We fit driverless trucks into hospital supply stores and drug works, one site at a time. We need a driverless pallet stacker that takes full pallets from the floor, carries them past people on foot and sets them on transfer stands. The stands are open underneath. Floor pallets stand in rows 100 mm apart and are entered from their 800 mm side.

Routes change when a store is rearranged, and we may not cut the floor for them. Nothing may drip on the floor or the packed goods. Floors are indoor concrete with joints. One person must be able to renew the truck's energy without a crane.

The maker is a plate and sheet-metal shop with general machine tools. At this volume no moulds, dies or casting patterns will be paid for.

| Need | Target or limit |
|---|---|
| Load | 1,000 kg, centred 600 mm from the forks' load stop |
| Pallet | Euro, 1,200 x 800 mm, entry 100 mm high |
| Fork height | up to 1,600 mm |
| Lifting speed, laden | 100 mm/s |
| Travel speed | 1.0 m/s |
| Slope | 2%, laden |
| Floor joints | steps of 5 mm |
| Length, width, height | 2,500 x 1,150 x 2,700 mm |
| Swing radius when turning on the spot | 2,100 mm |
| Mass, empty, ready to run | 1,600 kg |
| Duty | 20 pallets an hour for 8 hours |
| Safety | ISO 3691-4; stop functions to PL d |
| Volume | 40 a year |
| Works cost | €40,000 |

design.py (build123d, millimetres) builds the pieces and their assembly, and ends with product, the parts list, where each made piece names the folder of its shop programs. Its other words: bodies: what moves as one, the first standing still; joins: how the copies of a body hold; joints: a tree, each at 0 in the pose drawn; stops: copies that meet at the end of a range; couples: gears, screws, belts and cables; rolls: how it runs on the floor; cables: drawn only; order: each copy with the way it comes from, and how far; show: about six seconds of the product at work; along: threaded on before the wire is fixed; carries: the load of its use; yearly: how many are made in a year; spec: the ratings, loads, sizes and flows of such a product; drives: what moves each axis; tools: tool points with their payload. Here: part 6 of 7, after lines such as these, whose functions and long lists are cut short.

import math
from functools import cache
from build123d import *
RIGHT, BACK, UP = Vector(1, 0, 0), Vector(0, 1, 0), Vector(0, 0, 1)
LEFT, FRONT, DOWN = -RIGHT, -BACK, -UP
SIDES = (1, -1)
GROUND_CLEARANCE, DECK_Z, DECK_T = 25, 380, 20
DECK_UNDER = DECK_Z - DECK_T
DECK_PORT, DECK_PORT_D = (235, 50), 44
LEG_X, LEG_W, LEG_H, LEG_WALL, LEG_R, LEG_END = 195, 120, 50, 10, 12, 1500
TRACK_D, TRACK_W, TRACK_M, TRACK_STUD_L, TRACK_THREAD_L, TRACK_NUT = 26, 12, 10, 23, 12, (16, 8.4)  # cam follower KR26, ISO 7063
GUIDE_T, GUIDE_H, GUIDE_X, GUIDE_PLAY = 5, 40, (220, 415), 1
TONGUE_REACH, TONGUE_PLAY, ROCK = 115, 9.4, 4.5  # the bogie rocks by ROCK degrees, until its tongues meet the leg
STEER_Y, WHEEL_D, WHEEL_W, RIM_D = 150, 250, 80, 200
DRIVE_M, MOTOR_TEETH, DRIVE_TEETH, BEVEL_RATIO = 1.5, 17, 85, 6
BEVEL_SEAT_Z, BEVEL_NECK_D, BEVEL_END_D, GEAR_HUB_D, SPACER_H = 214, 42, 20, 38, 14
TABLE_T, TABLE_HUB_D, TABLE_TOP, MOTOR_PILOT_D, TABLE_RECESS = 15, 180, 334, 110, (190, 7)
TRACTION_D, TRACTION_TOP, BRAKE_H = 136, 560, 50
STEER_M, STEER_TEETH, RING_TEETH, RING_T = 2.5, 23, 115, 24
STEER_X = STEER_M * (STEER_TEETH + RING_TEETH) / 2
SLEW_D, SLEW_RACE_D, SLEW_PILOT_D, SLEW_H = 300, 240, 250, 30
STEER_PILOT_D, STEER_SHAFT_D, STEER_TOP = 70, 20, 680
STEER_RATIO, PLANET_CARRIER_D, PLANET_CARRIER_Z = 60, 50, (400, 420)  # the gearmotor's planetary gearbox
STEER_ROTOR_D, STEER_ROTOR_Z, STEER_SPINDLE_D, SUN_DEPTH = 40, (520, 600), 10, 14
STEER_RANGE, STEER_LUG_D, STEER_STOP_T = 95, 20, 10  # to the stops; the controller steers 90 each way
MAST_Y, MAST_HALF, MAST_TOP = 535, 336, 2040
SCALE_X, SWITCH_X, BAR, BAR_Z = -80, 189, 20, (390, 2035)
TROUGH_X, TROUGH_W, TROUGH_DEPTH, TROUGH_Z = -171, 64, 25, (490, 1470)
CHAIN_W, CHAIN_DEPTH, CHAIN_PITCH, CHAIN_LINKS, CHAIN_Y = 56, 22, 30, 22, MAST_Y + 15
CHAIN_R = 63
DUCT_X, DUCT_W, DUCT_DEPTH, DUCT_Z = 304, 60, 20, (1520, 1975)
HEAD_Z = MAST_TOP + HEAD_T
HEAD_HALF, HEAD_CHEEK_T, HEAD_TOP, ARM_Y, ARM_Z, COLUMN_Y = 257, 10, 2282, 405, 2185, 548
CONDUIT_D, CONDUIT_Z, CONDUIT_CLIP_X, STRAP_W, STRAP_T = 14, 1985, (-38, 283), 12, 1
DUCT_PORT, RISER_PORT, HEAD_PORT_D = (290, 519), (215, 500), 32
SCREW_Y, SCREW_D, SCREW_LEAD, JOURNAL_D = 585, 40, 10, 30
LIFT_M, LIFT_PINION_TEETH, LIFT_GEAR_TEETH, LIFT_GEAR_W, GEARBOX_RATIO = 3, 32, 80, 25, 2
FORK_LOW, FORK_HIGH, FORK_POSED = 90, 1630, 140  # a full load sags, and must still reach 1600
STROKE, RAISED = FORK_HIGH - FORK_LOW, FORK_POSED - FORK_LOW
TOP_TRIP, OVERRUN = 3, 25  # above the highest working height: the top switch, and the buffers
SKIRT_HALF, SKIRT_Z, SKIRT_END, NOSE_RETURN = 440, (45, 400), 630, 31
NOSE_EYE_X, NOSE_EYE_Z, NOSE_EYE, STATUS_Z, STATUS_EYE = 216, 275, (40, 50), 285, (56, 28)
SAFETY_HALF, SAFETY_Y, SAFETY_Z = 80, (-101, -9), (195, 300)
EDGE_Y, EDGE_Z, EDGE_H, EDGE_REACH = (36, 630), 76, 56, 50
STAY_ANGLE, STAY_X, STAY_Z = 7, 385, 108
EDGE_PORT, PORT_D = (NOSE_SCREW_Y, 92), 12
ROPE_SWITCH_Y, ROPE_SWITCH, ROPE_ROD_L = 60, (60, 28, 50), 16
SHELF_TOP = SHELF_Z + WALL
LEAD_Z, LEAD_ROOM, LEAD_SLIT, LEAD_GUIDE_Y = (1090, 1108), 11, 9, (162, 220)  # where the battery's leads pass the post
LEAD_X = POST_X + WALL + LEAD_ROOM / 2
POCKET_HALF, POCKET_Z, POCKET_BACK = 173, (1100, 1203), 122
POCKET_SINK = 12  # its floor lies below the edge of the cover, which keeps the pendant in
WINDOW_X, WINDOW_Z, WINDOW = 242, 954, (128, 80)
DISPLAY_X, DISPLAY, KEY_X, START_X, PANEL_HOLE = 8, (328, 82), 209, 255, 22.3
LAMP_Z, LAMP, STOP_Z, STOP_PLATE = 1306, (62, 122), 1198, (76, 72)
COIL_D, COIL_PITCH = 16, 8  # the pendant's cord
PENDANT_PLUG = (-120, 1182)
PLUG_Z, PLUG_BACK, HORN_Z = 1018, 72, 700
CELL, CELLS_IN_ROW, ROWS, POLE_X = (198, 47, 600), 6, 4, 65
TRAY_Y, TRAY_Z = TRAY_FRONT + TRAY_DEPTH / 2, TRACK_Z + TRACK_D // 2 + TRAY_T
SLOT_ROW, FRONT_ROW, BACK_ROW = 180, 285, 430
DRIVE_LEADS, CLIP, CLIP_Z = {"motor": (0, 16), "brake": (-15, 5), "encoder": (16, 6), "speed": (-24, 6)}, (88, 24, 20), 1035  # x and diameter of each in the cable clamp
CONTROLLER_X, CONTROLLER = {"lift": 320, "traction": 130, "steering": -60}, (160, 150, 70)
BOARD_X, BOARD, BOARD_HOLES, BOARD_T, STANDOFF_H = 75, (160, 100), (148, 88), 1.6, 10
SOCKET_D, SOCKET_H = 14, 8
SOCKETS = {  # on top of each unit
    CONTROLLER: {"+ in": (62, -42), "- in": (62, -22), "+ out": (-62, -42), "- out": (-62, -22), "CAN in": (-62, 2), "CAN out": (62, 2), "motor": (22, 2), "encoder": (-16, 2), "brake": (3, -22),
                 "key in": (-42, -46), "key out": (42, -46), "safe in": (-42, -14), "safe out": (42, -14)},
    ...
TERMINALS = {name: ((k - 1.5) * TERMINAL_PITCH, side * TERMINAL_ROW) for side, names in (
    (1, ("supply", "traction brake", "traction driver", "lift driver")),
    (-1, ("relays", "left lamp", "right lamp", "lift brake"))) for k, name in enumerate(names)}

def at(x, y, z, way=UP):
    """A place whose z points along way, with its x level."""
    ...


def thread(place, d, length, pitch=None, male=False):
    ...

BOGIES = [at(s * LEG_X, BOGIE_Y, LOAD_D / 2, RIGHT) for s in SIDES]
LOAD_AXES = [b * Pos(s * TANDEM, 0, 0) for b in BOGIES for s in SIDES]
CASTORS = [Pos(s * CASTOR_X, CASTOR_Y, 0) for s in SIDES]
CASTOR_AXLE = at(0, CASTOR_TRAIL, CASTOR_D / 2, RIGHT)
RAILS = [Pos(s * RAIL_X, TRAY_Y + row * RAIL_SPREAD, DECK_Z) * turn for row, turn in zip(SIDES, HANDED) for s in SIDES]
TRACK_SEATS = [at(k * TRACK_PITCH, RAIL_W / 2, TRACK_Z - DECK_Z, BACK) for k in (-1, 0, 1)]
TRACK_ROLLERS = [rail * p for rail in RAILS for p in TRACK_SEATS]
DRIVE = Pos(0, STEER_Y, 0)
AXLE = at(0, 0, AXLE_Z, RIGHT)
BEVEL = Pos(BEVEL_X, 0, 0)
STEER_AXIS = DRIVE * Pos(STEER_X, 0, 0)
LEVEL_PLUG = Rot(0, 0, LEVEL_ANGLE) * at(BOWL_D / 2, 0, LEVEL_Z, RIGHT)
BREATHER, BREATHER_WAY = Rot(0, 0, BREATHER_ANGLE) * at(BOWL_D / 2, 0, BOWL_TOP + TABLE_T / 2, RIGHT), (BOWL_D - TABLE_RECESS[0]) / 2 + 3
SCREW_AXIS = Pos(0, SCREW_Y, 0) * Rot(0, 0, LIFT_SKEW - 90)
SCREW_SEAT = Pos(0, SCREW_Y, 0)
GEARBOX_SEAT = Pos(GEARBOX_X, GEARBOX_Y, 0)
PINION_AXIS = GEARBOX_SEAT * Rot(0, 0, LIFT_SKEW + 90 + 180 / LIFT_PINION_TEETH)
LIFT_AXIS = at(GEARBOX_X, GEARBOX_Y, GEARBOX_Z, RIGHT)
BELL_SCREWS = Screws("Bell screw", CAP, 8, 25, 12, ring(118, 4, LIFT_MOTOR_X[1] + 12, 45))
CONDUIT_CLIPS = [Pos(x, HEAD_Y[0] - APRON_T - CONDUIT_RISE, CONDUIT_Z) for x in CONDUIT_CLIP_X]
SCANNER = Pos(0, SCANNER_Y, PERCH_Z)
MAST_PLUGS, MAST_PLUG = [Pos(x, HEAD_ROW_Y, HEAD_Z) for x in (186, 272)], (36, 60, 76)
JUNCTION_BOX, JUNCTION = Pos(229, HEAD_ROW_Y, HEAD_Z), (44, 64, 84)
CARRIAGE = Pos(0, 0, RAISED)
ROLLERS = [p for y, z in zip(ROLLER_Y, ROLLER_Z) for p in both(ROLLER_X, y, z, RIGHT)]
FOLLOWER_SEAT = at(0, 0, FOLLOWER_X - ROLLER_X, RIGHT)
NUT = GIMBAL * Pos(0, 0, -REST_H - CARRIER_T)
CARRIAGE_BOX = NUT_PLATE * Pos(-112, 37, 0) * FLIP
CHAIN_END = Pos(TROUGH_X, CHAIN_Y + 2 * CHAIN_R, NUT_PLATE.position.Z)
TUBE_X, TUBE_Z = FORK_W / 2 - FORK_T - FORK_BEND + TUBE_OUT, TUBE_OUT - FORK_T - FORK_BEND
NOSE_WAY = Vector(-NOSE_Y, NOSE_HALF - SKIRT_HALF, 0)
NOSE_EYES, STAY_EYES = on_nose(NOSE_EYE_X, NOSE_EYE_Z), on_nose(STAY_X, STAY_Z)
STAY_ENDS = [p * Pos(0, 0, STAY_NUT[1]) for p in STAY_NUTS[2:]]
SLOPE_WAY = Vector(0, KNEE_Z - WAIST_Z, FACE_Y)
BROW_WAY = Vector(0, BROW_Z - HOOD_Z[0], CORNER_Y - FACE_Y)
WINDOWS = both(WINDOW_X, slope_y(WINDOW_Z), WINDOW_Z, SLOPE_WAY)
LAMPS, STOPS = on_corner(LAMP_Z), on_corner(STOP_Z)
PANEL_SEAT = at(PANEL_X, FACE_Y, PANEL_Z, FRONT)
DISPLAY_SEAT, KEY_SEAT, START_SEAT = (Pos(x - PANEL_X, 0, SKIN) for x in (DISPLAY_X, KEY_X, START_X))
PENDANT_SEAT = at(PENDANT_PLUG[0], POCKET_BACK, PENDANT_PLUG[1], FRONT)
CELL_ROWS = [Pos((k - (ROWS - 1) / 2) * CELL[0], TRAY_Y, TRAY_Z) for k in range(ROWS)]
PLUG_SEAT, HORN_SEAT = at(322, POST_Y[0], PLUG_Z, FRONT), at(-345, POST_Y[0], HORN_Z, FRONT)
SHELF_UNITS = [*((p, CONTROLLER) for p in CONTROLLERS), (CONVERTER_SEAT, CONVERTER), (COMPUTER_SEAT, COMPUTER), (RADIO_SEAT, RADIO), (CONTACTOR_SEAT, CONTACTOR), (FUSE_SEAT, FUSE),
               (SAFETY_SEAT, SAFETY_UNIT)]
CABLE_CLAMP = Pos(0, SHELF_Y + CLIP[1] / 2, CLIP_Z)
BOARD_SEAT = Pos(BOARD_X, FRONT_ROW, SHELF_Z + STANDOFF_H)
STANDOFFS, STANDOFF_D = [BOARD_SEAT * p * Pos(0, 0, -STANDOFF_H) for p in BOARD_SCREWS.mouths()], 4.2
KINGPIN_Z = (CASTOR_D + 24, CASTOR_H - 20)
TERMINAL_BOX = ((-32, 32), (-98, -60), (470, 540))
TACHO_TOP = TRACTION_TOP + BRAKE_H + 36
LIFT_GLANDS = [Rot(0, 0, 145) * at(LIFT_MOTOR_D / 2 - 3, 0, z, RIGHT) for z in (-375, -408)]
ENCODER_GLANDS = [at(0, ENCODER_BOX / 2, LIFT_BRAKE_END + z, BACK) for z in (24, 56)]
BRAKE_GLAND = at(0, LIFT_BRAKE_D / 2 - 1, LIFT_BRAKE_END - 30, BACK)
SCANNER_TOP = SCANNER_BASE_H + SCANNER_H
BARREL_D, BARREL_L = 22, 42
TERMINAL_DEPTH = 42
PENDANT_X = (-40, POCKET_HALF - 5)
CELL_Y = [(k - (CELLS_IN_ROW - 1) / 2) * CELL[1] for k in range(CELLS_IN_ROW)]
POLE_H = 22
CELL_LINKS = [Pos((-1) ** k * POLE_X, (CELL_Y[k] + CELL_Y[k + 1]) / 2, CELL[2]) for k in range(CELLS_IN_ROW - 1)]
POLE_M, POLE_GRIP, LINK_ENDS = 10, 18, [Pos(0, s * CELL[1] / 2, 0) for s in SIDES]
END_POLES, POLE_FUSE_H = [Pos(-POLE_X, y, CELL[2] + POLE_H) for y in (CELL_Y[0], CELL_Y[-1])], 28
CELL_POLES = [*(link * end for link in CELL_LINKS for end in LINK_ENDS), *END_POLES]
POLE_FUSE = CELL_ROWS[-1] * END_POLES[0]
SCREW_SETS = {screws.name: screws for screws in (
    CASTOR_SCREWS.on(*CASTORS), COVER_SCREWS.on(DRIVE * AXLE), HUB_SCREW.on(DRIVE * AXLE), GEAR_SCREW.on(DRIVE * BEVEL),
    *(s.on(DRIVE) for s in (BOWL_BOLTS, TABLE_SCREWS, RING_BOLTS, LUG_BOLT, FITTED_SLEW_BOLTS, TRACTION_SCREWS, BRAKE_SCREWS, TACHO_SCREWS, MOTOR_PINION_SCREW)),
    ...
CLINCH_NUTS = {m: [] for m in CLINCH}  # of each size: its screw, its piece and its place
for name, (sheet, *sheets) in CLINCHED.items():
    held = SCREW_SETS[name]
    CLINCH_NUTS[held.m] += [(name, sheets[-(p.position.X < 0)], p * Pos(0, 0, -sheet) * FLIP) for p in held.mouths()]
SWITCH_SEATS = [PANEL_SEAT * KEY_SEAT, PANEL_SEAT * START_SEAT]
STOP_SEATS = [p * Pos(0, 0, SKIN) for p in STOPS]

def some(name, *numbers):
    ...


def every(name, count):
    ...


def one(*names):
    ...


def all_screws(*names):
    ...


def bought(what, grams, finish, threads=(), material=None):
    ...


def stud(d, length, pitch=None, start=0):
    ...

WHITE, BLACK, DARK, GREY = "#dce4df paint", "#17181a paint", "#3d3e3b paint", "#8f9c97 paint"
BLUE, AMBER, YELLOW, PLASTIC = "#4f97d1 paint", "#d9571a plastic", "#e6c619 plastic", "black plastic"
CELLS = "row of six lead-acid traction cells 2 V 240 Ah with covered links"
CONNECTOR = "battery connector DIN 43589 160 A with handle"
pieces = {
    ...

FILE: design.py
    "Cell row": bought(CELLS, 84000, "#2e3033 plastic", [thread(p, POLE_M, POLE_GRIP + 3) for p in CELL_POLES]),
    "Cell link": bought(CELLS, 110, YELLOW, [thread(p, POLE_M, POLE_GRIP, male=True) for p in LINK_ENDS]),
    "Pole fuse": bought("sealed battery pole fuse 200 A 80 V, breaking 10 kA, with cover and M10 pole screw", 90, "#b3201b plastic", stud(POLE_M, POLE_GRIP)),
    "Battery socket": bought(CONNECTOR, 300, PLASTIC),
    "Battery plug": bought(CONNECTOR, 420, PLASTIC),
    "Horn": bought("horn 24 V 20 W", 260, PLASTIC),
    "Motor controller": bought("motor controller 48 V 150 A with CAN, brake output, precharge and two-channel safe torque off", 1900, "aluminium"),
    "Converter": bought("DC/DC converter 48 V to 24 V 300 W, fused", 1300, "aluminium"),
    "Vehicle computer": bought("vehicle computer 24 V 20 W with CAN and I/O", 2000, "#30507a paint"),
    "Safety controller": bought("safety controller 24 V 5 W, two channels, category 3 PL d, with safe speed, direction and angle monitoring of two encoders", 650, YELLOW),
    "Radio modem": bought("radio modem 24 V 3 W", 250, GREY),
    "Main contactor": bought("main contactor 48 V 150 A with mirror contact, coil 24 V 8 W", 650, PLASTIC),
    "Main fuse": bought("main fuse 125 A and control fuse 10 A, 80 V, in a covered holder", 180, "#c9cfcc plastic"),
}

ROLLER_NUMBERS = range(1, 5)
LIFT_RANGE = -RAISED, STROKE + OVERRUN - RAISED
bodies = {
    "frame": one("Deck"),  # with it stand the bumper, which swings on its spring hinges, and the buttons, key and plungers, which move inside their units
    "drive unit": [*one("Gear case", "Case cover", "Case O-ring", "Case dowel", "Axle seal", "Wheel bearing outer", "Cover bearing outer", "Bevel shim", "Bevel bearing outer", "Bearing spacer",
                        "Gear bowl", "Turntable", "Ring gear", "Steering lug", "Slewing inner", "Traction stator", "Traction brake", "Traction encoder", "Level plug", "Breather"),
                   *every("Screw plug", 2), *every("Turntable dowel", 2), "Diamond pin-1",
                   *all_screws("Case screw", "Bowl bolt", "Turntable screw", "Ring bolt", "Lug bolt", "Traction screw", "Traction brake screw", "Traction encoder screw")],
    "drive wheel": [*one("Drive axle", "Wheel bearing inner", "Cover bearing inner", "Crown shim", "Crown wheel", "Wheel hub", "Drive tyre", "Hub washer", "Hub screw"),
                    *every("Crown key", 2), *every("Hub key", 2)],
    "bevel shaft": [*one("Bevel shaft", "Bevel bearing inner", "Drive gear", "Gear washer", "Drive gear screw"), *every("Bevel key", 2)],
    "traction rotor": one("Traction rotor", "Motor pinion", "Motor washer", "Motor pinion screw", "Brake key", "Traction brake hub", "Traction encoder hub"),
    "steering pinion": [*one("Steering output", "Steering pinion", "Steering pinion screw"), "Gear washer-2"],
    "steering rotor": one("Steering rotor"),

    "carriage": [*one("Carriage back", "Nut plate", "Switch cam", "Carriage sill", "Gimbal plate", "Nut carrier", "Ball nut", "Nut switch", "Read head", "Head driver", "Chain end"), "Junction box-2",
                 *(c for name in ("Carriage side", "Guide screw", "Fork", "Mat tray", "Load mat", "Fork tip", "Tip sensor", "Sensor nut") for c in every(name, 2)),
                 *(c for name in ("Rest pad", "Fork bar", "Lead tube", "Fork shank", "Stub axle", "Tip insert") for c in every(name, 4)),
                 *some("Box screw", 7, 8, 9, 10), *some("Chain screw", 3, 4), *all_screws("Nut screw", "Read head screw", "Tip screw")],
    "lift screw": [*one("Ball screw", "Lift key", "Screw spacer", "Lift gear", "Locknut", "Foot bearing inner"), *every("Thrust bearing inner", 2)],
    "lift pinion": one("Pinion shaft", "Output key", "Pinion key", "Pinion spacer", "Lift pinion", "Pinion washer", "Lift pinion screw", "Steady bearing inner", "Gearbox output"),
    "lift rotor": [*one("Lift rotor", "Lift brake hub", "Lift encoder hub"), "Brake key-2"],
    "scanner head": one("Scanner head"),
    **{f"mast roller {k}": [f"Mast roller-{k}"] for k in ROLLER_NUMBERS},
    **{f"side roller {k}": [f"Follower roller-{k}"] for k in ROLLER_NUMBERS},
    **{f"bogie {k}": [*(c for name in ("Bogie link", "Link bush", "Load axle", "Load spacer") for c in some(name, 2 * k - 1, 2 * k)),
                      *(c for name in ("Roll pin", "Load shim", "Load bearing inner") for c in some(name, *range(4 * k - 3, 4 * k + 1)))] for k in (1, 2)},
    **{f"load roller {k}": [f"Load roller-{k}", *some("Load bearing outer", 2 * k - 1, 2 * k)] for k in ROLLER_NUMBERS},
    **{f"castor {k}": [f"Castor fork-{k}"] for k in (1, 2)},
    **{f"castor wheel {k}": [f"Castor wheel-{k}"] for k in (1, 2)},
    **{f"track roller {k}": [f"Track roller-{k}"] for k in range(1, len(TRACK_ROLLERS) + 1)},
}


def hinge(name, on, place, moves=None, **more):
    return {"name": name, "type": "hinge", "on": on, "moves": moves or name, "at": place.position, "axis": Plane(place).z_dir, **more}


joints = [
    hinge("steering", "frame", DRIVE * Pos(0, 0, DECK_UNDER - SLEW_H / 2), "drive unit", range=[-STEER_RANGE, STEER_RANGE]),
    hinge("traction", "drive unit", DRIVE * AXLE, "drive wheel"),
    {"name": "lift", "type": "slide", "on": "frame", "moves": "carriage", "at": (CARRIAGE * NUT).position, "axis": UP, "range": list(LIFT_RANGE)},
    hinge("scanner", "frame", SCANNER * Pos(0, 0, SCANNER_TOP), "scanner head"),
    hinge("bevel shaft", "drive unit", DRIVE * BEVEL * Pos(0, 0, BEVEL_SEAT_Z)),
    hinge("traction rotor", "drive unit", DRIVE * Pos(0, 0, TABLE_TOP)),
    hinge("steering pinion", "frame", STEER_AXIS * Pos(0, 0, DECK_Z)),
    hinge("steering rotor", "frame", STEER_AXIS * Pos(0, 0, STEER_ROTOR_Z[0])),
    hinge("lift screw", "frame", SCREW_SEAT * Pos(0, 0, HEAD_Z)),
    hinge("lift pinion", "frame", GEARBOX_SEAT * Pos(0, 0, HEAD_Z)),
    hinge("lift rotor", "frame", LIFT_AXIS),
    *(hinge(f"mast roller {k}", "carriage", CARRIAGE * p) for k, p in enumerate(ROLLERS, 1)),
    *(hinge(f"side roller {k}", "carriage", CARRIAGE * p * FOLLOWER_SEAT) for k, p in enumerate(ROLLERS, 1)),
    *(hinge(f"bogie {k}", "frame", p, range=[-ROCK, ROCK], holds_by="load") for k, p in enumerate(BOGIES, 1)),  # it is the floor that holds or rocks it
    *(hinge(f"load roller {k}", f"bogie {(k + 1) // 2}", p) for k, p in enumerate(LOAD_AXES, 1)),
    *(hinge(f"castor {k}", "frame", p * Pos(0, 0, KINGPIN_Z[0])) for k, p in enumerate(CASTORS, 1)),  # each also rises on its own spring
    *(hinge(f"castor wheel {k}", f"castor {k}", p * CASTOR_AXLE) for k, p in enumerate(CASTORS, 1)),
    *(hinge(f"track roller {k}", "frame", p * Pos(0, 0, TRACK_W / 2)) for k, p in enumerate(TRACK_ROLLERS, 1)),
]

couples = [
    {"follows": "steering pinion", "drive": "steering", "ratio": -RING_TEETH / STEER_TEETH, "between": one("Steering pinion", "Ring gear")},
    {"follows": "steering rotor", "drive": "steering pinion", "ratio": STEER_RATIO, "between": one("Steering rotor", "Steering output"), "unit": True},
    {"follows": "bevel shaft", "drive": "traction", "ratio": BEVEL_RATIO, "between": one("Bevel shaft", "Crown wheel"), "unit": True},
    {"follows": "traction rotor", "drive": "bevel shaft", "ratio": -DRIVE_TEETH / MOTOR_TEETH, "between": one("Motor pinion", "Drive gear")},
    {"follows": "lift screw", "drive": "lift", "ratio": -360 / SCREW_LEAD, "between": one("Ball screw", "Ball nut"), "unit": True},
    {"follows": "lift pinion", "drive": "lift screw", "ratio": -LIFT_GEAR_TEETH / LIFT_PINION_TEETH, "between": one("Lift pinion", "Lift gear")},
    {"follows": "lift rotor", "drive": "lift pinion", "ratio": GEARBOX_RATIO, "between": one("Lift rotor", "Gearbox output"), "unit": True},
]


def join(kind, first, *others):
    return [[first, other, kind] for other in others]


def pairs(kind, first, second, count, each=1):
    """Each copy of first is joined to its own copies of second."""
    return [[f"{first}-{k // each + 1}", f"{second}-{k + 1}", kind] for k in range(count * each)]


UPRIGHTS = one("Right upright", "Left upright")
joins = [  # welds are MIG fillets on plate, fully penetrated at the forks' heels, and TIG corner seams, ground flush, on the covers
    *join("weld", "Deck-1", *one("Bulkhead", "Cross plate"), *every("Frame side", 2), *every("Castor post", 2), *some("Battery guide", 3, 4), "Battery stop-1"),
    *join("weld", "Bulkhead-1", "Floor plate-1", *every("Frame side", 2), *every("Leg", 2), *every("Mast seat", 2), *some("Battery guide", 1, 2)),
    *join("weld", "Cross plate-1", *every("Frame side", 2), *every("Leg", 2)),
    *pairs("weld", "Frame side", "Mast seat", 2), *pairs("weld", "Leg", "Leg cheek", 2, 2), *pairs("weld", "Castor post", "Castor foot", 2),
    *(j for k, name in enumerate(UPRIGHTS, 1) for j in join("weld", name, f"Mast foot-{k}", *every("Mast tie", 2))),
    *(j for tie in every("Mast tie", 2) for j in join("weld", tie, *one("Scale bar", "Switch bar", "Chain trough"))),
    *join("weld", "Head plate-1", "Head apron-1", *every("Head cheek", 2)), *join("weld", "Head beam-1", *every("Head cheek", 2), *every("Lifting lug", 2)),
    *join("weld", "Carriage back-1", *one("Nut plate", "Carriage sill"), *every("Carriage side", 2), *every("Fork", 2), *every("Fork bar", 4), *every("Fork shank", 4)),
    *(j for k in (1, 2) for j in join("weld", f"Carriage side-{k}", "Nut plate-1", *some("Stub axle", k, k + 2))), *join("weld", "Nut plate-1", "Switch cam-1"),
    *pairs("weld", "Fork", "Mat tray", 2), *(j for name in ("Fork shank", "Fork bar", "Lead tube") for j in pairs("weld", "Fork", name, 2, 2)),
    *join("weld", "Tray floor-1", *every("Tray side", 2), *every("Tray end", 2), *every("Door peg", 4)), *(j for end in every("Tray end", 2) for j in join("weld", end, *every("Tray side", 2))),
    *join("weld", "Nose-1", *one("Nose sill", "Nose roof"), *every("Nose rib", 2)), *join("weld", "Nose sill-1", *every("Nose rib", 2)),
    *join("weld", "Console-1", "Pendant pocket-1"), *join("weld", "Hood wall-1", *one("Hood roof", "Hood tongue")),
    *pairs("press", "Load roller", "Load bearing outer", 4, 2), *pairs("press", "Bogie link", "Link bush", 4), *pairs("press", "Bogie link", "Roll pin", 4, 2),
    *(j for k in ROLLER_NUMBERS for j in join("press", f"Roll pin-{8 + k}", f"Leg cheek-{k}", f"Bogie pin-{(k + 1) // 2}")),
    *(j for k, first in zip(ROLLER_NUMBERS, (1, 2, 5, 6)) for j in join("press", f"Load axle-{k}", *some("Roll pin", first, first + 2))),
    *join("press", "Gear case-1", *one("Axle seal", "Wheel bearing outer", "Bevel bearing outer", "Case dowel")), *join("press", "Case cover-1", "Cover bearing outer-1"),
    *join("press", "Drive axle-1", *one("Wheel bearing inner", "Cover bearing inner", "Wheel hub")), *join("press", "Bevel shaft-1", "Bevel bearing inner-1"),
    *join("press", "Gear bowl-1", *one("Turntable dowel", "Diamond pin")), *join("press", "Turntable-1", "Turntable dowel-2"), *pairs("press", "Mast foot", "Mast dowel", 2),
    *([name, f"Head dowel-{k}", "press"] for k, name in enumerate(UPRIGHTS, 1)),
    *join("press", "Ball screw-1", "Foot bearing inner-1", *every("Thrust bearing inner", 2)),
    *join("press", "Thrust housing-1", "Thrust seal-1"), *join("press", "Steady housing-1", *one("Steady bearing outer", "Steady seal")), *join("press", "Pinion shaft-1", "Steady bearing inner-1"),
    *join("press", "Nut plate-1", *some("Rest pad", 1, 2)), *join("press", "Nut carrier-1", *some("Rest pad", 3, 4)),
    *([piece, f"M{m} clinch nut-{k}", "press"] for m, nuts in CLINCH_NUTS.items() for k, (_, piece, _) in enumerate(nuts, 1)),
    # Rubber grommets, bushes and trims hold by their lips; the inserts are knurled and set hot; the plug is held by its sprung contacts
    *pairs("press", "Frame side", "Grommet", 2), *join("press", "Nose sill-1", *every("Fairlead", 2)), *join("press", "Deck-1", *every("Deck bush", 2)), *join("press", "Console-1", "Blanking plug-1"),
    *join("press", "Head plate-1", *every("Head bush", 3)), *join("press", "Scanner shield-1", "Scanner bush-1"), *join("press", "Shelf-1", *one("Left trim", "Middle trim", "Right trim")),
    *pairs("press", "Fork tip", "Tip insert", 2, 2), *join("press", "Shelf-1", *every("Standoff", len(STANDOFFS))), *join("press", "Battery socket-1", "Battery plug-1"),
    *join("glue", "Wheel hub-1", "Drive tyre-1"),  # the tread is cast and cured on the primed hub, not pushed on
    *join("glue", "Hood roof-1", "Name plate-1"),
    *pairs("glue", "Mat tray", "Load mat", 2), *pairs("glue", "Obstacle sensor", "Sensor window", 2),
    *pairs("glue", "Door", "Door latch", 2), *pairs("glue", "Door latch", "Door magnet", 2, 2), *pairs("magnet", "Tray end", "Door magnet", 2, 2),
    *pairs("glue", "Edge rail", "Safety edge", 2),  # its foot is caught in the rail, and adhesive only keeps it from sliding
    *join("rests", "Pendant-1", "Pendant pocket-1"), *(j for row in every("Cell row", ROWS) for j in join("rests", row, "Tray floor-1")),
]


def put(copies, way=None, travel=80):
    step = {"put": [copies] if isinstance(copies, str) else copies}
    return {**step, "from": Vector(way).normalized(), "travel": travel} if way else step


def led(copies, *path):
    return {"put": [copies] if isinstance(copies, str) else copies, "path": list(path)}


def each_side(name, travel=80, way=RIGHT):
    """Copy 1 from the right, and copy 2 from the left."""
    return [put(f"{name}-{k}", (s * way.X, way.Y, way.Z), travel) for k, s in enumerate(SIDES, 1)]


def driven(name, *numbers, travel=None):
    """Screws go in along their own axes, those that point one way together."""
    screws, ways = SCREW_SETS[name], {}
    for k in numbers or range(1, len(screws.places) + 1):
        ways.setdefault(tuple(round(v, 6) for v in Plane(screws.places[k - 1]).z_dir), []).append(f"{name}-{k}")
    return [put(copies, way, travel or screws.length + 2) for way, copies in ways.items()]


def clinched(piece, screws=None, aside=None):
    """A sheet, and its nuts pressed in; those for the screws named come in from aside."""
    rows = {}
    for m, nuts in CLINCH_NUTS.items():
        for k, (name, sheet, place) in enumerate(nuts, 1):
            if sheet == piece:
                rows.setdefault((name == screws, tuple(round(v, 6) for v in Plane(place).z_dir)), []).append(f"M{m} clinch nut-{k}")
    return [put(piece), *(led(copies, Vector(way) * 10, aside) if bent else put(copies, way, 10) for (bent, way), copies in rows.items())]


def rings(name, k=1):
    return [f"{name} bearing inner-{k}", f"{name} bearing outer-{k}"]


def group(name, steps, way=None, travel=80, path=None):
    return [{"group": name, "steps": steps}, led(f"@{name}", *path) if path else put(f"@{name}", way, travel)]


def bogie_steps(k):
    def link(n, *way):
        return group(f"bogie link {n}", [put(f"Bogie link-{n}"), put(f"Link bush-{n}", RIGHT, 20)], *way)

    steps = [*link(2 * k - 1), put(some("Load axle", 2 * k - 1, 2 * k), RIGHT, 20)]
    for n in (2 * k - 1, 2 * k):
        roller = [put(f"Load roller-{n}"), put(rings("Load", 2 * n), LEFT, 20), put(f"Load spacer-{n}", RIGHT, 70), put(rings("Load", 2 * n - 1), RIGHT, 20)]
        steps += [put(f"Load shim-{2 * n}", RIGHT, 100), *group(f"load roller {n}", roller, RIGHT, 100), put(f"Load shim-{2 * n - 1}", RIGHT, 20)]
    steps += [*link(2 * k, RIGHT, 20), put(some("Roll pin", *range(4 * k - 3, 4 * k + 1)), UP, 45)]
    return [*group(f"bogie {k}", steps, BACK, 160), put(f"Bogie pin-{k}", RIGHT * SIDES[k - 1], 125), put(some("Roll pin", 7 + 2 * k, 8 + 2 * k), UP, 65)]


def rail_steps(k):
    way, numbers = Plane(RAILS[k - 1] * TRACK_SEATS[0]).z_dir, range(3 * k - 2, 3 * k + 1)
    rollers = [put([f"Track stud-{n}", f"Track roller-{n}"], way, 30) for n in numbers]
    return group(f"battery rail {k}", [put(f"Battery rail-{k}"), *rollers, put(some("Track nut", *numbers), -way, 20)], UP)


def door_steps(k):
    out = RIGHT * SIDES[k - 1]
    latch = group(f"door latch {k}", [put(f"Door latch-{k}"), put(some("Door magnet", 2 * k - 1, 2 * k), -out, 10)], out)
    return group(f"door {k}", [put(f"Door-{k}"), *latch], path=[UP * 8, out * 60])


def tip_steps(k):
    inserts = [put(f"Tip insert-{2 * k - 1}", RIGHT, 20), put(f"Tip insert-{2 * k}", LEFT, 20)]
    return group(f"fork tip {k}", [put(f"Fork tip-{k}"), *inserts, put(f"Tip sensor-{k}", BACK, 50), put(f"Sensor nut-{k}", FRONT)], BACK)


def fitted_button(parts, nut, place):
    way = Plane(place).z_dir
    return [put(parts, way, 50), put(f"Panel nut-{nut}", -way, 45)]


frame_steps = [
    put("Deck-1"), put("Bulkhead-1", BACK), put("Cross plate-1", DOWN), *each_side("Frame side"), put(every("Leg", 2), DOWN), put("Floor plate-1", DOWN), put(every("Mast seat", 2), DOWN),
    put(every("Leg cheek", 4), BACK), put(every("Castor post", 2), DOWN), put(every("Castor foot", 2), DOWN),
    put([*every("Battery guide", 4), "Battery stop-1"], UP), *(step for k in range(1, len(RAILS) + 1) for step in rail_steps(k)),
    *(led(f"Rail screw-{k}", DOWN * 60, LEFT * p.position.X, DOWN * DECK_Z) for k, p in enumerate(SCREW_SETS["Rail screw"].places, 1)),
    *bogie_steps(1), *bogie_steps(2),
    *(put([f"Castor {part}-{k}" for part in ("mount", "fork", "wheel")], DOWN) for k in (1, 2)), *driven("Castor screw"),
    *each_side("Bumper switch", way=FRONT), *driven("Bumper switch screw"),
    put("Drip cup-1", UP), *driven("Cup screw"), put("Wave washer-1", UP), put(some("Buffer", 1, 2), UP),
]
drive_steps = [
    put(one("Slewing outer", "Slewing inner"), DOWN), *driven("Slewing bolt", 1, 2, 3, 4),
    put(one("Steering motor", "Steering rotor", "Steering output"), UP, 90), *driven("Steering screw"), put("Steering pinion-1", DOWN, 40), put("Gear washer-2", DOWN), *driven("Steering pinion screw"),
    *group("drive unit", [
        put("Gear case-1"), put(rings("Wheel"), LEFT, 100),
        *group("axle", [put("Drive axle-1"), put("Crown shim-1", LEFT), put("Crown key-1", BACK), put("Crown key-2", FRONT), put("Crown wheel-1", LEFT)], LEFT, 150),
        *group("cover", [put("Case cover-1"), put(rings("Cover"), RIGHT), {"put": ["Case O-ring-1"], "in_place": "opened"}], LEFT), *driven("Case screw"), put(every("Screw plug", 2), LEFT, 20),
        put("Axle seal-1", RIGHT),  # over the axle's cone, with a sleeve on its keyseats; until now its seat lets a tube back the wheel bearing's inner ring
        put("Hub key-1", BACK), put("Hub key-2", FRONT), *group("wheel", [put("Wheel hub-1"), put("Drive tyre-1", RIGHT, 90)], RIGHT, 100), put("Hub washer-1", RIGHT), *driven("Hub screw"),
        put("Bevel shim-1", UP), *group("bevel shaft", [put("Bevel shaft-1"), put(rings("Bevel"), UP)], UP, 110), put(one("Bearing spacer", "Case dowel"), UP),
        put("Gear bowl-1", UP), *driven("Bowl bolt"), *(led(f"Bevel key-{k}", RIGHT * 6 * s, UP * 40) for k, s in enumerate(SIDES, 1)),
        put("Drive gear-1", UP), put("Gear washer-1", UP), *driven("Drive gear screw"),
        put(one("Turntable dowel", "Diamond pin"), UP), put("Turntable-1", UP), *driven("Turntable screw"),  # the pin's lands stand square to the line to the dowel
        put("Turntable dowel-2", UP), put("Ring gear-1", UP), put("Level plug-1", Plane(LEVEL_PLUG).z_dir, 20), put("Breather-1", Plane(BREATHER).z_dir, 20)], DOWN, 120),
    *driven("Ring bolt"), put("Steering lug-1", UP), *driven("Lug bolt"), put("Steering stop-1", UP), *driven("Slewing bolt", 5, 6, 7, 8),
    put("Pinion guard-1", DOWN), *driven("Pinion guard screw"), put(every("Deck bush", 2), UP),
    *group("traction motor", [put(one("Traction stator", "Traction rotor")), put("Motor pinion-1", DOWN), put("Motor washer-1", DOWN), *driven("Motor pinion screw")], UP, 130),
    *driven("Traction screw"), put("Brake key-1", RIGHT, 10), put(one("Traction brake", "Traction brake hub"), UP), *driven("Traction brake screw"),
    put(one("Traction encoder", "Traction encoder hub"), UP), *driven("Traction encoder screw"),
]
carriage_steps = [
    put("Carriage back-1"), put(every("Carriage side", 2), FRONT), put(one("Nut plate", "Carriage sill"), FRONT, 160), put("Switch cam-1", UP),
    *(put([f"Stub axle-{k}", f"Mast roller-{k}", f"Follower roller-{k}"], Plane(p).z_dir, 30) for k, p in enumerate(ROLLERS, 1)),
    *(step for k in (1, 2) for step in group(f"fork {k}", [put(f"Fork-{k}"), put([f"{name}-{n}" for name in ("Fork bar", "Lead tube") for n in (2 * k - 1, 2 * k)], FRONT, 1200),
                                                           put(f"Mat tray-{k}", DOWN)], BACK)),
    put(every("Fork shank", 4), UP), put(some("Rest pad", 1, 2), DOWN, 20),
    put(every("Load mat", 2), UP), *tip_steps(1), *tip_steps(2), *driven("Tip screw"),
    put("Chain end-1", FRONT, 140), *driven("Chain screw", 3, 4), put(["Junction box-2", "Nut switch-1"], FRONT, 120), *driven("Box screw", 7, 8, 9, 10),
]
head_steps = [
    put("Head plate-1"), put("Head apron-1", FRONT), put(every("Head cheek", 2), UP), put("Head beam-1", UP), put(every("Lifting lug", 2), BACK),
    put(some("Buffer", 3, 4), DOWN), put(every("Head bush", 3), UP), put("Thrust housing-1", UP), put("Steady housing-1", UP), *driven("Steady screw"), put(rings("Steady"), UP),
    put(one("Thrust seal", "Steady seal"), DOWN, 20), put("Hanger head-1", DOWN), put(every("Hanger post", 4), DOWN), *driven("Post top screw"),
    led("Lift case-1", UP * 25, BACK * 360), *driven("Lift case screw"), put([*every("Mast connector", 2), "Junction box-1"], FRONT, 120), *driven("Box screw", *range(1, 7)),
]
UNDER_BEAM = UP * 62, FRONT * 150
mast_steps = [
    put("Right upright-1"), put(every("Mast tie", 2), FRONT), put("Left upright-1", BACK), *each_side("Mast foot"), put(one("Scale bar", "Switch bar", "Chain trough"), BACK),
    put(one("Scale rail", "Read head"), BACK), *driven("Scale screw"),
    put(every("End switch", 2), BACK), *driven("End switch screw"), put(every("Cable duct", 2), FRONT), *driven("Duct screw", travel=40),
    *group("carriage", carriage_steps, DOWN, 520), led("Head driver-1", BACK * 20, UP * 60), *driven("Read head screw"),
    put(every("Head dowel", 2), UP), *group("head", head_steps, UP, 220), *each_side("Head gusset"), *driven("Gusset bolt"), *driven("Head bolt"),
    put("Cable chain-1", BACK, 30), *driven("Chain screw", 1, 2),
    *group("ball screw", [put(one("Ball screw", "Ball nut")), *group("nut carrier", [put("Nut carrier-1"), put(some("Rest pad", 3, 4), UP, 20)], UP, 1730), *driven("Nut screw"),
                          put("Gimbal plate-1", UP, 1730)], DOWN, 2130),
    put(every("Guide screw", 2), DOWN, 120), put(rings("Foot"), DOWN),
    put(rings("Thrust"), UP, 100), put(rings("Thrust", 2), UP), put("Thrust cap-1", UP), *driven("Thrust screw"), put("Screw spacer-1", UP),
    put("Lift key-1", Plane(SCREW_AXIS).x_dir, 10), put("Lift gear-1", UP, 50), put("Locknut-1", UP, 20),
    *group("pinion shaft", [put("Pinion shaft-1"), put("Output key-1", Plane(PINION_AXIS).x_dir, 10)], DOWN, 100),
    led("Pinion spacer-1", *UNDER_BEAM), led("Pinion key-1", Plane(PINION_AXIS).x_dir * 8, *UNDER_BEAM), *(led(name, *UNDER_BEAM) for name in one("Lift pinion", "Pinion washer", "Lift pinion screw")),
    led("Lift lid-1", UP * 10, BACK * 360), *driven("Lid screw"), put("Screw plug-3", UP, 20),
    *group("lift gearmotor", [put(one("Lift gearbox", "Gearbox output", "Lift motor", "Lift rotor")),
                              *(led(f"Bell screw-{k}", RIGHT * 27, (LIFT_AXIS * p).position - (LIFT_AXIS * Pos(0, 0, p.position.Z)).position) for k, p in enumerate(BELL_SCREWS.places, 1)),
                              put("Brake key-2", BACK, 10), put(one("Lift brake", "Lift brake hub"), RIGHT, 120), *driven("Lift brake screw"),
                              put(one("Lift encoder", "Lift encoder hub"), RIGHT, 30), *driven("Lift encoder screw"), put("Hanger plate-1", DOWN), *driven("Gearbox screw")], DOWN, 160),
    *driven("Post foot screw"),
]
battery_steps = [
    put("Tray floor-1"), put(every("Tray end", 2), UP), put("Tray side-1", FRONT), put("Tray side-2", BACK), put(every("Door peg", 4), UP),
    *(put([f"Cell row-{k + 1}", *some("Cell link", *range(len(CELL_LINKS) * k + 1, len(CELL_LINKS) * (k + 1) + 1))], UP, 700) for k in range(ROWS)), put("Pole fuse-1", UP),
]
shelf_steps = [
    *clinched("Shelf-1", "Console screw", UP * 60), put(one("Left trim", "Middle trim", "Right trim"), UP), put("Cable clamp-1", BACK), *driven("Cable clamp screw"),
    put(every("Door rail", 2), DOWN), *driven("Door rail screw"),
    put(every("Standoff", len(STANDOFFS)), DOWN), put("Stop board-1", UP), *driven("Board screw"),
    put([*every("Motor controller", 3), *one("Converter", "Vehicle computer", "Safety controller", "Radio modem", "Main contactor", "Main fuse")], UP), *driven("Unit screw"),
]
panel_steps = [
    *clinched("Control panel-1"), put([*one("Terminal", "Readout"), *every("Keypad", 2)], FRONT), *driven("Display screw"),
    *fitted_button(one("Key switch", "Switch key"), 1, PANEL_SEAT), *fitted_button(one("Start button", "Start cap"), 2, PANEL_SEAT),
]
console_steps = [
    *clinched("Console-1"), *group("pocket", clinched("Pendant pocket-1"), BACK, 100), *fitted_button("Pendant plug-1", 5, PENDANT_SEAT),
    *group("panel", panel_steps, FRONT), *driven("Panel screw"), put("Blanking plug-1", FRONT),
    *each_side("Stop plate", way=RIGHT + FRONT), *driven("Stop plate screw"),
    *(step for k, p in enumerate(STOPS, 1) for step in (*fitted_button([f"Stop button-{k}", f"Stop knob-{k}"], k + 2, p), put([f"Corner lamp-{k}", f"Corner lens-{k}"], Plane(p).z_dir))),
    *driven("Lamp screw"),
]
cabinet_steps = [
    *group("rear wall", clinched("Rear wall-1"), path=[UP * (GUIDE_H + 2), FRONT * 100]), *driven("Wall screw"),
    *(step for k, s in enumerate(SIDES, 1) for step in group(f"mast guard {k}", clinched(f"Mast guard-{k}", "Mast guard screw", LEFT * 40 * s), RIGHT * s)),
    *driven("Mast guard screw"),
    *group("right post", clinched("Right post-1", "Post shelf screw", LEFT * 60), UP), *group("left post", clinched("Left post-1", "Post shelf screw", RIGHT * 60), UP),
    led(all_screws("Post deck screw"), UP * 60, BACK * 150),
    *(step for k in (1, 2) for step in group(f"cover bracket {k}", clinched(f"Cover bracket-{k}"), UP)), *driven("Bracket screw"),
    put(one("Battery socket", "Battery plug"), FRONT), *driven("Socket screw"), put("Horn-1", FRONT), *driven("Horn screw"),
    *group("partition", clinched("Partition-1"), BACK, 60), *driven("Partition screw"), put("Lead guide-1", RIGHT), *driven("Lead guide screw"),
    *group("shelf", shelf_steps, UP, 60), *driven("Post shelf screw"), led(all_screws("Shelf screw"), FRONT * 12, UP * 100),
    *group("battery", battery_steps, RIGHT, 900), put(every("Tray washer", 2), LEFT), *driven("Tray screw"),
    *group("console", console_steps, FRONT, 480), *driven("Console screw"),
    *group("front cover", [*clinched("Front cover-1"), put(every("Obstacle sensor", 2), SLOPE_WAY), *driven("Window screw"),
                           put(every("Sensor window", 2), SLOPE_WAY)], FRONT, 180),
    *driven("Cover side screw"), *driven("Cover front screw"), *driven("Pocket screw"), led("Pendant-1", UP * (POCKET_SINK + 4), FRONT * 130),
    *door_steps(1), *door_steps(2), *driven("Latch screw"),
    *group("hood", [put("Hood wall-1"), *group("roof", clinched("Hood roof-1", "Hood screw", DOWN * 40), UP),
                    put("Hood tongue-1", BACK), put("Hood handle-1", FRONT), *driven("Handle screw"), put("Name plate-1", BROW_WAY),
                    *(step for k, s in enumerate(SIDES, 1) for step in group(f"hood guide {k}", clinched(f"Hood guide-{k}"), LEFT * s)), *driven("Hood guide screw")],
           path=[UP * 45, FRONT * 500]),
    *driven("Hood screw"), put("Hood lock-1", FRONT),
]
skirt_steps = [
    *group("nose", [put("Nose-1"), put("Nose sill-1", DOWN), put(every("Nose rib", 2), BACK), put("Nose roof-1", UP), put(one("Safety scanner", "Safety optics"), BACK, 120), *driven("Safety scanner screw"),
                    *each_side("Nose sensor", 60, -NOSE_WAY), *driven("Nose sensor screw"), *each_side("Fairlead", 20, NOSE_WAY)], FRONT, 120),
    *driven("Nose screw"), put("Right skirt-1", RIGHT, 100), put("Left skirt-1", LEFT, 100), *driven("Skirt screw"), *each_side("Grommet", 20),
    *each_side("Edge rail"), *driven("Edge rail screw"), put(every("Safety edge", 2), BACK, 620),
    put(one("Right hinge leaf", "Right hinge flap"), RIGHT), put(one("Left hinge leaf", "Left hinge flap"), LEFT), *driven("Hinge screw"),
    *(step for k in (1, 2) for step in group(f"bumper arm {k}", clinched(f"Bumper arm-{k}"), FRONT)), *driven("Bumper arm screw"),
    put("Bumper band-1", FRONT, 120), *each_side("Clamp plate"), *driven("Clamp screw"), put(every("Stay washer", 2), FRONT), *driven("Stay screw"),
    *(put(copy, Plane(p).z_dir, 40) for k, p in enumerate(STAY_ENDS, 1) for copy in (*some("Stay nut", k, k + 2), f"Stay eye nut-{k}")),
]
top_steps = [
    put("Scanner shield-1", FRONT), *driven("Shield screw"), put("Scanner bush-1", UP), put(one("Scanner base", "Scanner body", "Scanner head"), UP), *driven("Scanner screw"),
    put(["Aerial-1", *every("Cable eye", 2)], UP, 30), put(every("Conduit clip", 2), FRONT), *driven("Conduit clip screw"),
    *(put([f"Mast lamp-{k}", f"Mast lens-{k}"], RIGHT * s) for k, s in enumerate(SIDES, 1)), *driven("Mast lamp screw"),
]
# Each weldment is finished and painted before anything is fitted to it; the list leaves that out, and the wiring
order = [*frame_steps, *drive_steps, *group("mast", mast_steps, UP, 400), put(every("Mast dowel", 2), BACK, 45), *driven("Mast bolt"), *cabinet_steps, *skirt_steps, *top_steps]


def run(d, *corners, body="frame"):
    """Points and headings of a cable that runs straight between the corners and is bent round each."""
    corners = [c.position if isinstance(c, Location) else Vector(c) for c in corners]
    ways = [(b - a).normalized() for a, b in zip(corners, corners[1:])]
    wanted = [0, *(4.5 * d * math.tan(math.radians(u.get_angle(v)) / 2) for u, v in zip(ways, ways[1:])), 0]
    room = [min((b - a).length / (s + t + 1e-9), 1) for a, b, s, t in zip(corners, corners[1:], wanted, wanted[1:])]
    points = [(corners[0], ways[0])]
    for k in range(1, len(ways)):
        reach = wanted[k] * min(room[k - 1], room[k])
        points += [(corners[k] - ways[k - 1] * reach, ways[k - 1]), (corners[k] + ways[k] * reach, ways[k])]
    points.append((corners[-1], ways[-1]))
    shift = Vector(0, 0, RAISED if body == "carriage" else 0)
    return [[body, p + shift, way] for k, (p, way) in enumerate(points) if k == 0 or (p - points[k - 1][0]).length > 0.5]


def cable(d, *corners, finish="black rubber", body="frame", before=()):
    return {"d": d, "finish": finish, "through": [*before, *run(d, *corners, body=body)]}


def arch(d, start, end, z, finish="black rubber"):
    """From one upward terminal to another."""
    return cable(d, start, (*start[:2], z), (*end[:2], z), end, finish=finish)


def coiled(d, *corners):
    """A spiral cord, wound about the line through the corners, with straight ends."""
    line = FilletPolyline(*corners, radius=30)
    quarters, out, turns = 4 * round(line.length / COIL_PITCH), RIGHT, []
    for k in range(8, quarters - 7):
        centre, way = line @ (k / quarters), line % (k / quarters)
        out = way.cross(out).normalized()
        turns.append((centre + out * COIL_D / 2, (way.cross(out) * math.pi * COIL_D + way * COIL_PITCH).normalized()))
    return {"d": d, "finish": "black rubber", "through": [["frame", *point] for point in ((line @ 0, line % 0), *turns, (line @ 1, line % 1))]}


def lead_out(place, start, length):
    return place * Pos(0, 0, start), place * Pos(0, 0, start + length)


def pole(row, end):
    return CELL_ROWS[row].position.X - POLE_X, TRAY_Y + CELL_Y[end], TRAY_Z + CELL[2] + POLE_H


def on_top(seat, size, x, y):
    return tuple(seat.position + Vector(x, y, size[2]))


def socket(unit, name):
    seat, size = UNITS[unit]
    return on_top(seat * Pos(0, 0, SOCKET_H), size, *SOCKETS[size][name])


def from_above(z, end):
    return (*end[:2], z), end


def from_below(z, over, end, x=None, lane=8):
    """Up through the shelf, and down on to a terminal."""
    return (x or end[0], SLOT_ROW + lane, z), (x or end[0], SLOT_ROW + lane, over), *from_above(over, end)


def terminal(name):
    return tuple((BOARD_SEAT * Pos(*TERMINALS[name], BOARD_T)).position)


def to_safety(z, name):
    """The leads for its second row of sockets pass over those for the first."""
    end = socket("safety", name)
    over = end[1] > FRONT_ROW - 24
    return from_below(z, SHELF_TOP + 95 + 20 * over, end, lane=-8 if over else 8)


def to_computer(z, k):
    return from_below(z, SHELF_TOP + 130, socket("computer", k), lane=0)


def up_from_nose(s, k, z):
    """Through a port in the deck, and up in front of the battery; k is the cable's lane."""
    x, lane = s * (DECK_PORT[0] + 8 * k - 12), s * (250 + 8 * k)
    return (x, DECK_PORT[1], z), (x, DECK_PORT[1], 440), (lane, 205, 600), (lane, 205, UNDER_SHELF + 8 * k)


def down_duct(x, z):
    y = MAST_Y - DUCT_DEPTH / 2
    return (x, y, z), (x, y, DUCT_Z[1]), (x, y, DUCT_Z[0] - 14), (x, y - 30, DUCT_Z[0] - 70)


def to_head_box(x, y, z, box):
    return (RISER_PORT[0] + x, RISER_PORT[1] + y, z), (RISER_PORT[0] + x, RISER_PORT[1] + y, ARM_Z - 10), *from_above(ARM_Z - 10, box)


def from_head_box(seat, size, z, x):
    start = seat.position + Vector(0, size[1] / 2, z)
    return start, start + BACK * 26, (x - 10, 490, start.Z), *down_duct(x, start.Z)


def swivelling(name, start, *onward):
    """From the drive unit to the cable clamp near the steering axis; the free length between them takes the twist."""
    (x, d), y = DRIVE_LEADS[name], CABLE_CLAMP.position.Y
    return cable(d, (x, y, CLIP_Z - CLIP[2]), (x, y, onward[0][2]), *onward, before=run(d, start, (*start[:2], 700), body="drive unit"))


def fork_cable(d, s, rise, k, *start):
    """Through a fork's lead tubes, and on to the carriage's junction box."""
    x, z, box = s * (LEG_X - TUBE_X), FORK_LOW + TUBE_Z + rise, on_top(CARRIAGE_BOX, (0, 0, -JUNCTION[2]), 8 * k - 12, 18)
    return cable(d, *start, (x, 608, z), (x, 608, 130 + 10 * k), (x - 30 * s, box[1], 170 + 10 * k), *from_above(220 + 10 * k, box), body="carriage")


def chain_loop(x):
    """Round the cable chain's loop under the carriage."""
    return [["carriage", Vector(TROUGH_X + x, CHAIN_Y + CHAIN_R * (1 - cos), LOOP_Z + RAISED - CHAIN_R * sin), Vector(0, sin, -cos)] for cos, sin in ((1, 0), (0, 1), (-1, 0))]


def chain_cable(d, x, y, duct, over, start):
    """From the shelf up the left duct, down the cable chain, and out of its moving end into the carriage's junction box."""
    lane, (_, rear, low), side = TROUGH_X + x, CHAIN_END.position, CARRIAGE_BOX.position.X - JUNCTION[0] / 2
    down = run(d, *from_above(over, start)[::-1], *down_duct(duct, 2020)[::-1], (lane - 30, 490, 2020), (lane, CHAIN_Y, 2020), (lane, CHAIN_Y, 1960))
    return cable(d, (lane, rear, LOOP_Z + 10), (lane, rear, low - 28), (lane, y, low - 28), (side, y, low - 28), body="carriage", before=[*down, *chain_loop(x)])


def chain_band(x):
    """A side of the chain, between the links that are drawn at its two ends."""
    top, end = MAST_TOP - CHAIN_PITCH * (CHAIN_LINKS + 2), CARRIAGE * CHAIN_END * Pos(x, 0, -3 * CHAIN_PITCH)
    return {"d": 12, "finish": PLASTIC, "through": [["frame", Vector(TROUGH_X + x, CHAIN_Y, top), DOWN], *chain_loop(x), ["carriage", end.position, UP]]}


def battery_lead(z, end):
    """From the back of the plug through the guide on the post, and in a slack bow to an end of the battery."""
    start, bow = (PLUG_SEAT * Pos(PLUG_BACK, z - PLUG_Z, 24)).position, z + 70
    return cable(10, start, (LEAD_X, start.Y, z), (LEAD_X, 262, z), (355, 262, z), (300, end[1], bow), *from_above(bow, end))


RED, CONDUIT = "#b3201b rubber", "#7f8884 plastic"
UNDER_SHELF, LOOP_Z = 1165, 315
SIDE_NAMES = list(zip(SIDES, ("right", "left")))
SWITCH_GLAND = at(-BAR / 2 - 18, 0, -9, LEFT)
TRACTION_BOX = (0, STEER_Y + sum(TERMINAL_BOX[1]) / 2, TERMINAL_BOX[2][1])
UNITS = dict(zip((*CONTROLLER_X, "converter", "computer", "radio", "contactor", "fuse", "safety"), SHELF_UNITS))

# 48 V rail: the battery, with a 200 A fuse on its plus pole, 25 mm2; through the plug, the 125 A fuse and the main contactor to the three controllers, and by a 10 A fuse to the converter.
# The key switches the converter on, and with it a 48 V line that feeds the controllers' logic and precharges them before the contactor closes.
# 24 V rail: the converter, 12.5 A; it feeds the stop board (3.2 A with both brakes, fused at 4 A), through it the safety controller, and the vehicle computer,
# which feeds the radio, scanners, sensors, mast lamps and horn.
# Traction motor, 38 A and 95 A peak, 3 x 10 mm2, and its encoder: traction controller. These and the brake's lead twist about the steering axis.
# Steering motor, 8 A and 16 A peak, 3 x 2.5 mm2, and its encoder: steering controller.
# Lift motor, 50 A and 95 A peak, 3 x 10 mm2: lift controller, by the right duct, which limits the steady thrust to 13 kN; its brake and its encoder,
# with the motor's thermistor, by the two mast connectors.
# Brakes, 1 A each: their plus comes through the stop board's two force-guided relays in series, and their minus through their controller's brake output.
# Stop buttons, bumper switches, safety edges, safety scanner, top switch, nut switch and the pendant's enabling switch: each by two channels to the safety controller.
# The traction encoder and the steering motor's encoder each have a second lead to it. From these it switches the scanner's fields, and holds the truck to 1.0 m/s
# cabinet first, to 0.3 m/s forks first or steered beyond 30 degrees (ISO 3691-4), and to 0.1 m/s while the pendant overrides anything. Forks first, it stops on either tip sensor too.
# It drops the main contactor, the controllers' safe torque off and the two relays, reads the contactor and the relays back, and tells the computer.
# After a stop button, the bumper or an edge, the start button must be pressed and let go; after the scanner it starts again by itself, two seconds after the field is clear.
# With the key at manual, the enabling switch lets the pendant creep off a bumper, an edge, the top switch or the nut switch. The board also flashes the corner lamps.
# Nose and obstacle sensors, navigation scanner, terminal, pendant, horn and left mast lamp: the computer. Lower end switch and right mast lamp: by the head's junction box.
# Read head, load mats, tip sensors and nut switch: by the carriage's junction box and the cable chain, the first two to the computer, the others to the safety controller.
# CAN runs from the computer through the controllers.
# Each lead ends in a keyed plug or a lug and is tied along its run; the two steel stays of the bumper stand in this list too
cables = [
    *(arch(10, pole(row, end), pole(row + 1, end), 1080) for row, end in ((0, -1), (1, 0), (2, -1))),
    battery_lead(LEAD_Z[0], on_top(POLE_FUSE, (0, 0, POLE_FUSE_H), 0, 0)),
    battery_lead(LEAD_Z[1], pole(0, 0)),
    cable(10, PLUG_SEAT * Pos(-26, 18, 18), (214, 117, 1036), (214, 117, 1150), *from_below(1150, 1340, socket("fuse", "in")), finish=RED),
    cable(10, PLUG_SEAT * Pos(-26, -18, 18), (198, 117, 1000), (198, 117, 1150), *from_below(1150, 1365, socket("lift", "- in"), 300)),
    arch(10, socket("fuse", "out"), socket("contactor", "in"), 1390, RED),
    arch(10, socket("contactor", "out"), socket("lift", "+ in"), 1395, RED),
    *(arch(10, socket(a, f"{sign} out"), socket(b, f"{sign} in"), 1360, finish) for a, b in (("lift", "traction"), ("traction", "steering")) for sign, finish in (("+", RED), ("-", "black rubber"))),
    arch(5, socket("fuse", "converter"), socket("converter", "+ in"), 1425, RED),
    arch(5, socket("steering", "- out"), socket("converter", "- in"), 1350),
    cable(4, *lead_out(SWITCH_SEATS[0], -BARREL_L, -40), (KEY_X, 137, 1410), *from_above(1410, socket("converter", "key"))),
    cable(4, *lead_out(SWITCH_SEATS[0] * Pos(0, -6, 0), -BARREL_L, -55), (KEY_X - 60, 152, 1345), *from_above(1345, socket("safety", "key"))),
    arch(6, socket("converter", "board"), terminal("supply"), 1395),
    arch(6, socket("converter", "computer"), socket("computer", "supply"), 1385),
    arch(5, socket("computer", "radio"), socket("radio", "data"), 1365),
    arch(4, socket("computer", "status"), socket("safety", "status"), 1365),
    arch(5, socket("contactor", "coil"), socket("safety", "contactor"), 1375),
    arch(6, socket("safety", "relays"), terminal("relays"), 1340),
    arch(4, socket("converter", "controllers"), socket("steering", "key in"), 1355),
    arch(4, socket("safety", "safe"), socket("steering", "safe in"), 1385),
    *(arch(4, socket(a, f"{line} out"), socket(b, f"{line} in"), 1378) for a, b in (("steering", "traction"), ("traction", "lift")) for line in ("key", "safe")),
    *(arch(4, terminal(f"{name} driver"), socket(name, "brake"), 1350) for name in ("traction", "lift")),
    arch(5, socket("computer", "CAN"), socket("steering", "CAN in"), 1375),
    *(arch(5, socket(a, "CAN out"), socket(b, "CAN in"), 1345) for a, b in (("steering", "traction"), ("traction", "lift"))),
    swivelling("motor", TRACTION_BOX, *from_below(1120, 1415, socket("traction", "motor"))),
    swivelling("brake", (-45, STEER_Y + 26, TRACTION_TOP + BRAKE_H), *from_below(1145, SHELF_TOP + 55, terminal("traction brake"), BOARD_X)),
    swivelling("encoder", (10, STEER_Y + 12, TACHO_TOP), *from_below(1080, 1355, socket("traction", "encoder"), lane=6)),
    swivelling("speed", (-10, STEER_Y + 12, TACHO_TOP), *to_safety(1120, "speed")),
    cable(6, (STEER_X, STEER_Y + 16, STEER_TOP), (STEER_X, STEER_Y + 16, 1208), *to_safety(1208, "angle")),
    *(cable(d, (STEER_X + x, STEER_Y, STEER_TOP), (STEER_X + x, STEER_Y, 1190), *from_below(1190, 1365, socket("steering", name))) for d, x, name in ((9, 12, "motor"), (6, -12, "encoder"))),
    *(c for s, side in SIDE_NAMES for c in (
        cable(4, (s * (SKIRT_HALF + 16), EDGE_Y[0], EDGE_PORT[1]), (s * (SKIRT_HALF + 16), *EDGE_PORT), (s * 408, *EDGE_PORT), (s * 408, EDGE_PORT[0], 300), *up_from_nose(s, 2, 300),
              *to_safety(UNDER_SHELF + 16, f"{side} edge")),
        cable(4, (s * 405, ROPE_SWITCH_Y, STAY_Z + ROPE_SWITCH[1] / 2), (s * 405, ROPE_SWITCH_Y, 330), *up_from_nose(s, 3, 330), *to_safety(UNDER_SHELF + 24, f"{side} bumper")))),
    *(c for k, (s, side) in enumerate(SIDE_NAMES) for c in (
        cable(4, *lead_out(NOSE_EYES[k], -45, -40), *up_from_nose(s, 1, NOSE_EYE_Z), *to_computer(UNDER_SHELF + 8, k)),
        cable(5, *lead_out(WINDOWS[k], -36, -40), (s * WINDOW_X, 85, 1140), (s * WINDOW_X, 150, 1140), *to_computer(1140, k + 2)),
        cable(5, *lead_out(STOP_SEATS[k], -BARREL_L, -60), *to_safety(STOP_Z, f"{side} stop")),
        cable(4, *lead_out(LAMPS[k], -12, -60), (terminal(f"{side} lamp")[0], 156, LAMP_Z + 10), *from_above(LAMP_Z + 10, terminal(f"{side} lamp"))))),
    cable(6, (-40, -40, SAFETY_Z[1]), (-40, -40, 335), (-140, -40, 335), *up_from_nose(-1, 0, 335), *to_computer(UNDER_SHELF, 4)),
    cable(4, (40, -40, SAFETY_Z[1]), (40, -40, 335), (140, -40, 335), *up_from_nose(1, 0, 335), *to_safety(UNDER_SHELF, "scanner")),
    cable(4, HORN_SEAT * Pos(42, 0, 14), (-270, 121, HORN_Z), (-270, 121, 1150), *to_computer(1150, 5)),
    cable(6, *lead_out(PENDANT_SEAT, -16, -22), (-305, 160, PENDANT_PLUG[1]), *to_computer(PENDANT_PLUG[1], 6)),
    cable(4, *lead_out(PENDANT_SEAT * Pos(-5, 6, 0), -16, -10), *to_safety(PENDANT_PLUG[1] + 6, "pendant")),
    cable(4, *lead_out(SWITCH_SEATS[1], -BARREL_L, -65), (START_X - 70, 164, 1335), *from_above(1335, socket("safety", "start"))),
    cable(6, *lead_out(PANEL_SEAT * DISPLAY_SEAT * Pos(-100, 0, 0), -TERMINAL_DEPTH, -45), (DISPLAY_X - 100, 142, 1370), *from_above(1370, socket("computer", "terminal"))),
    coiled(5, (PENDANT_SEAT * Pos(38, 0, 58)).position, (-100, 22, 1140), (-152, -8, 945), (-122, -14, 896), (-76, -14, 896), (-46, -8, 945), (-58, 4, 1098), (PENDANT_X[0] + 8, 59, POCKET_Z[0] + 16)),
    cable(CONDUIT_D, *lead_out(LIFT_AXIS * LIFT_GLANDS[0], 14, 55), (-215, 322, 2015), CONDUIT_CLIPS[0] * Pos(-60, 0, 0),
          *(CONDUIT_CLIPS[1] * Pos(x, 0, 0) for x in (STRAP_W / 2, 60)), *down_duct(322, 2030), *from_above(1380, socket("lift", "motor")), finish=CONDUIT),
    cable(12, *lead_out(LIFT_AXIS * LIFT_GLANDS[1], 14, 36), (-322, 345, HEAD_Z + 8), (-190, 366.3, HEAD_Z + 8), (190, 366.3, HEAD_Z + 8), (380, 360, HEAD_Z + 8), (380, 385, 1970),
          *lead_out(LIFT_AXIS * ENCODER_GLANDS[1], 75, -53), finish=CONDUIT),
    cable(6, *lead_out(LIFT_AXIS * BRAKE_GLAND, 10, 40), *to_head_box(-8, -4, 2008, on_top(MAST_PLUGS[0], MAST_PLUG, 0, 10)), finish=CONDUIT),
    cable(6, *lead_out(LIFT_AXIS * ENCODER_GLANDS[0], 22, 45), *to_head_box(8, -4, 2008, on_top(MAST_PLUGS[1], MAST_PLUG, 0, 10)), finish=CONDUIT),
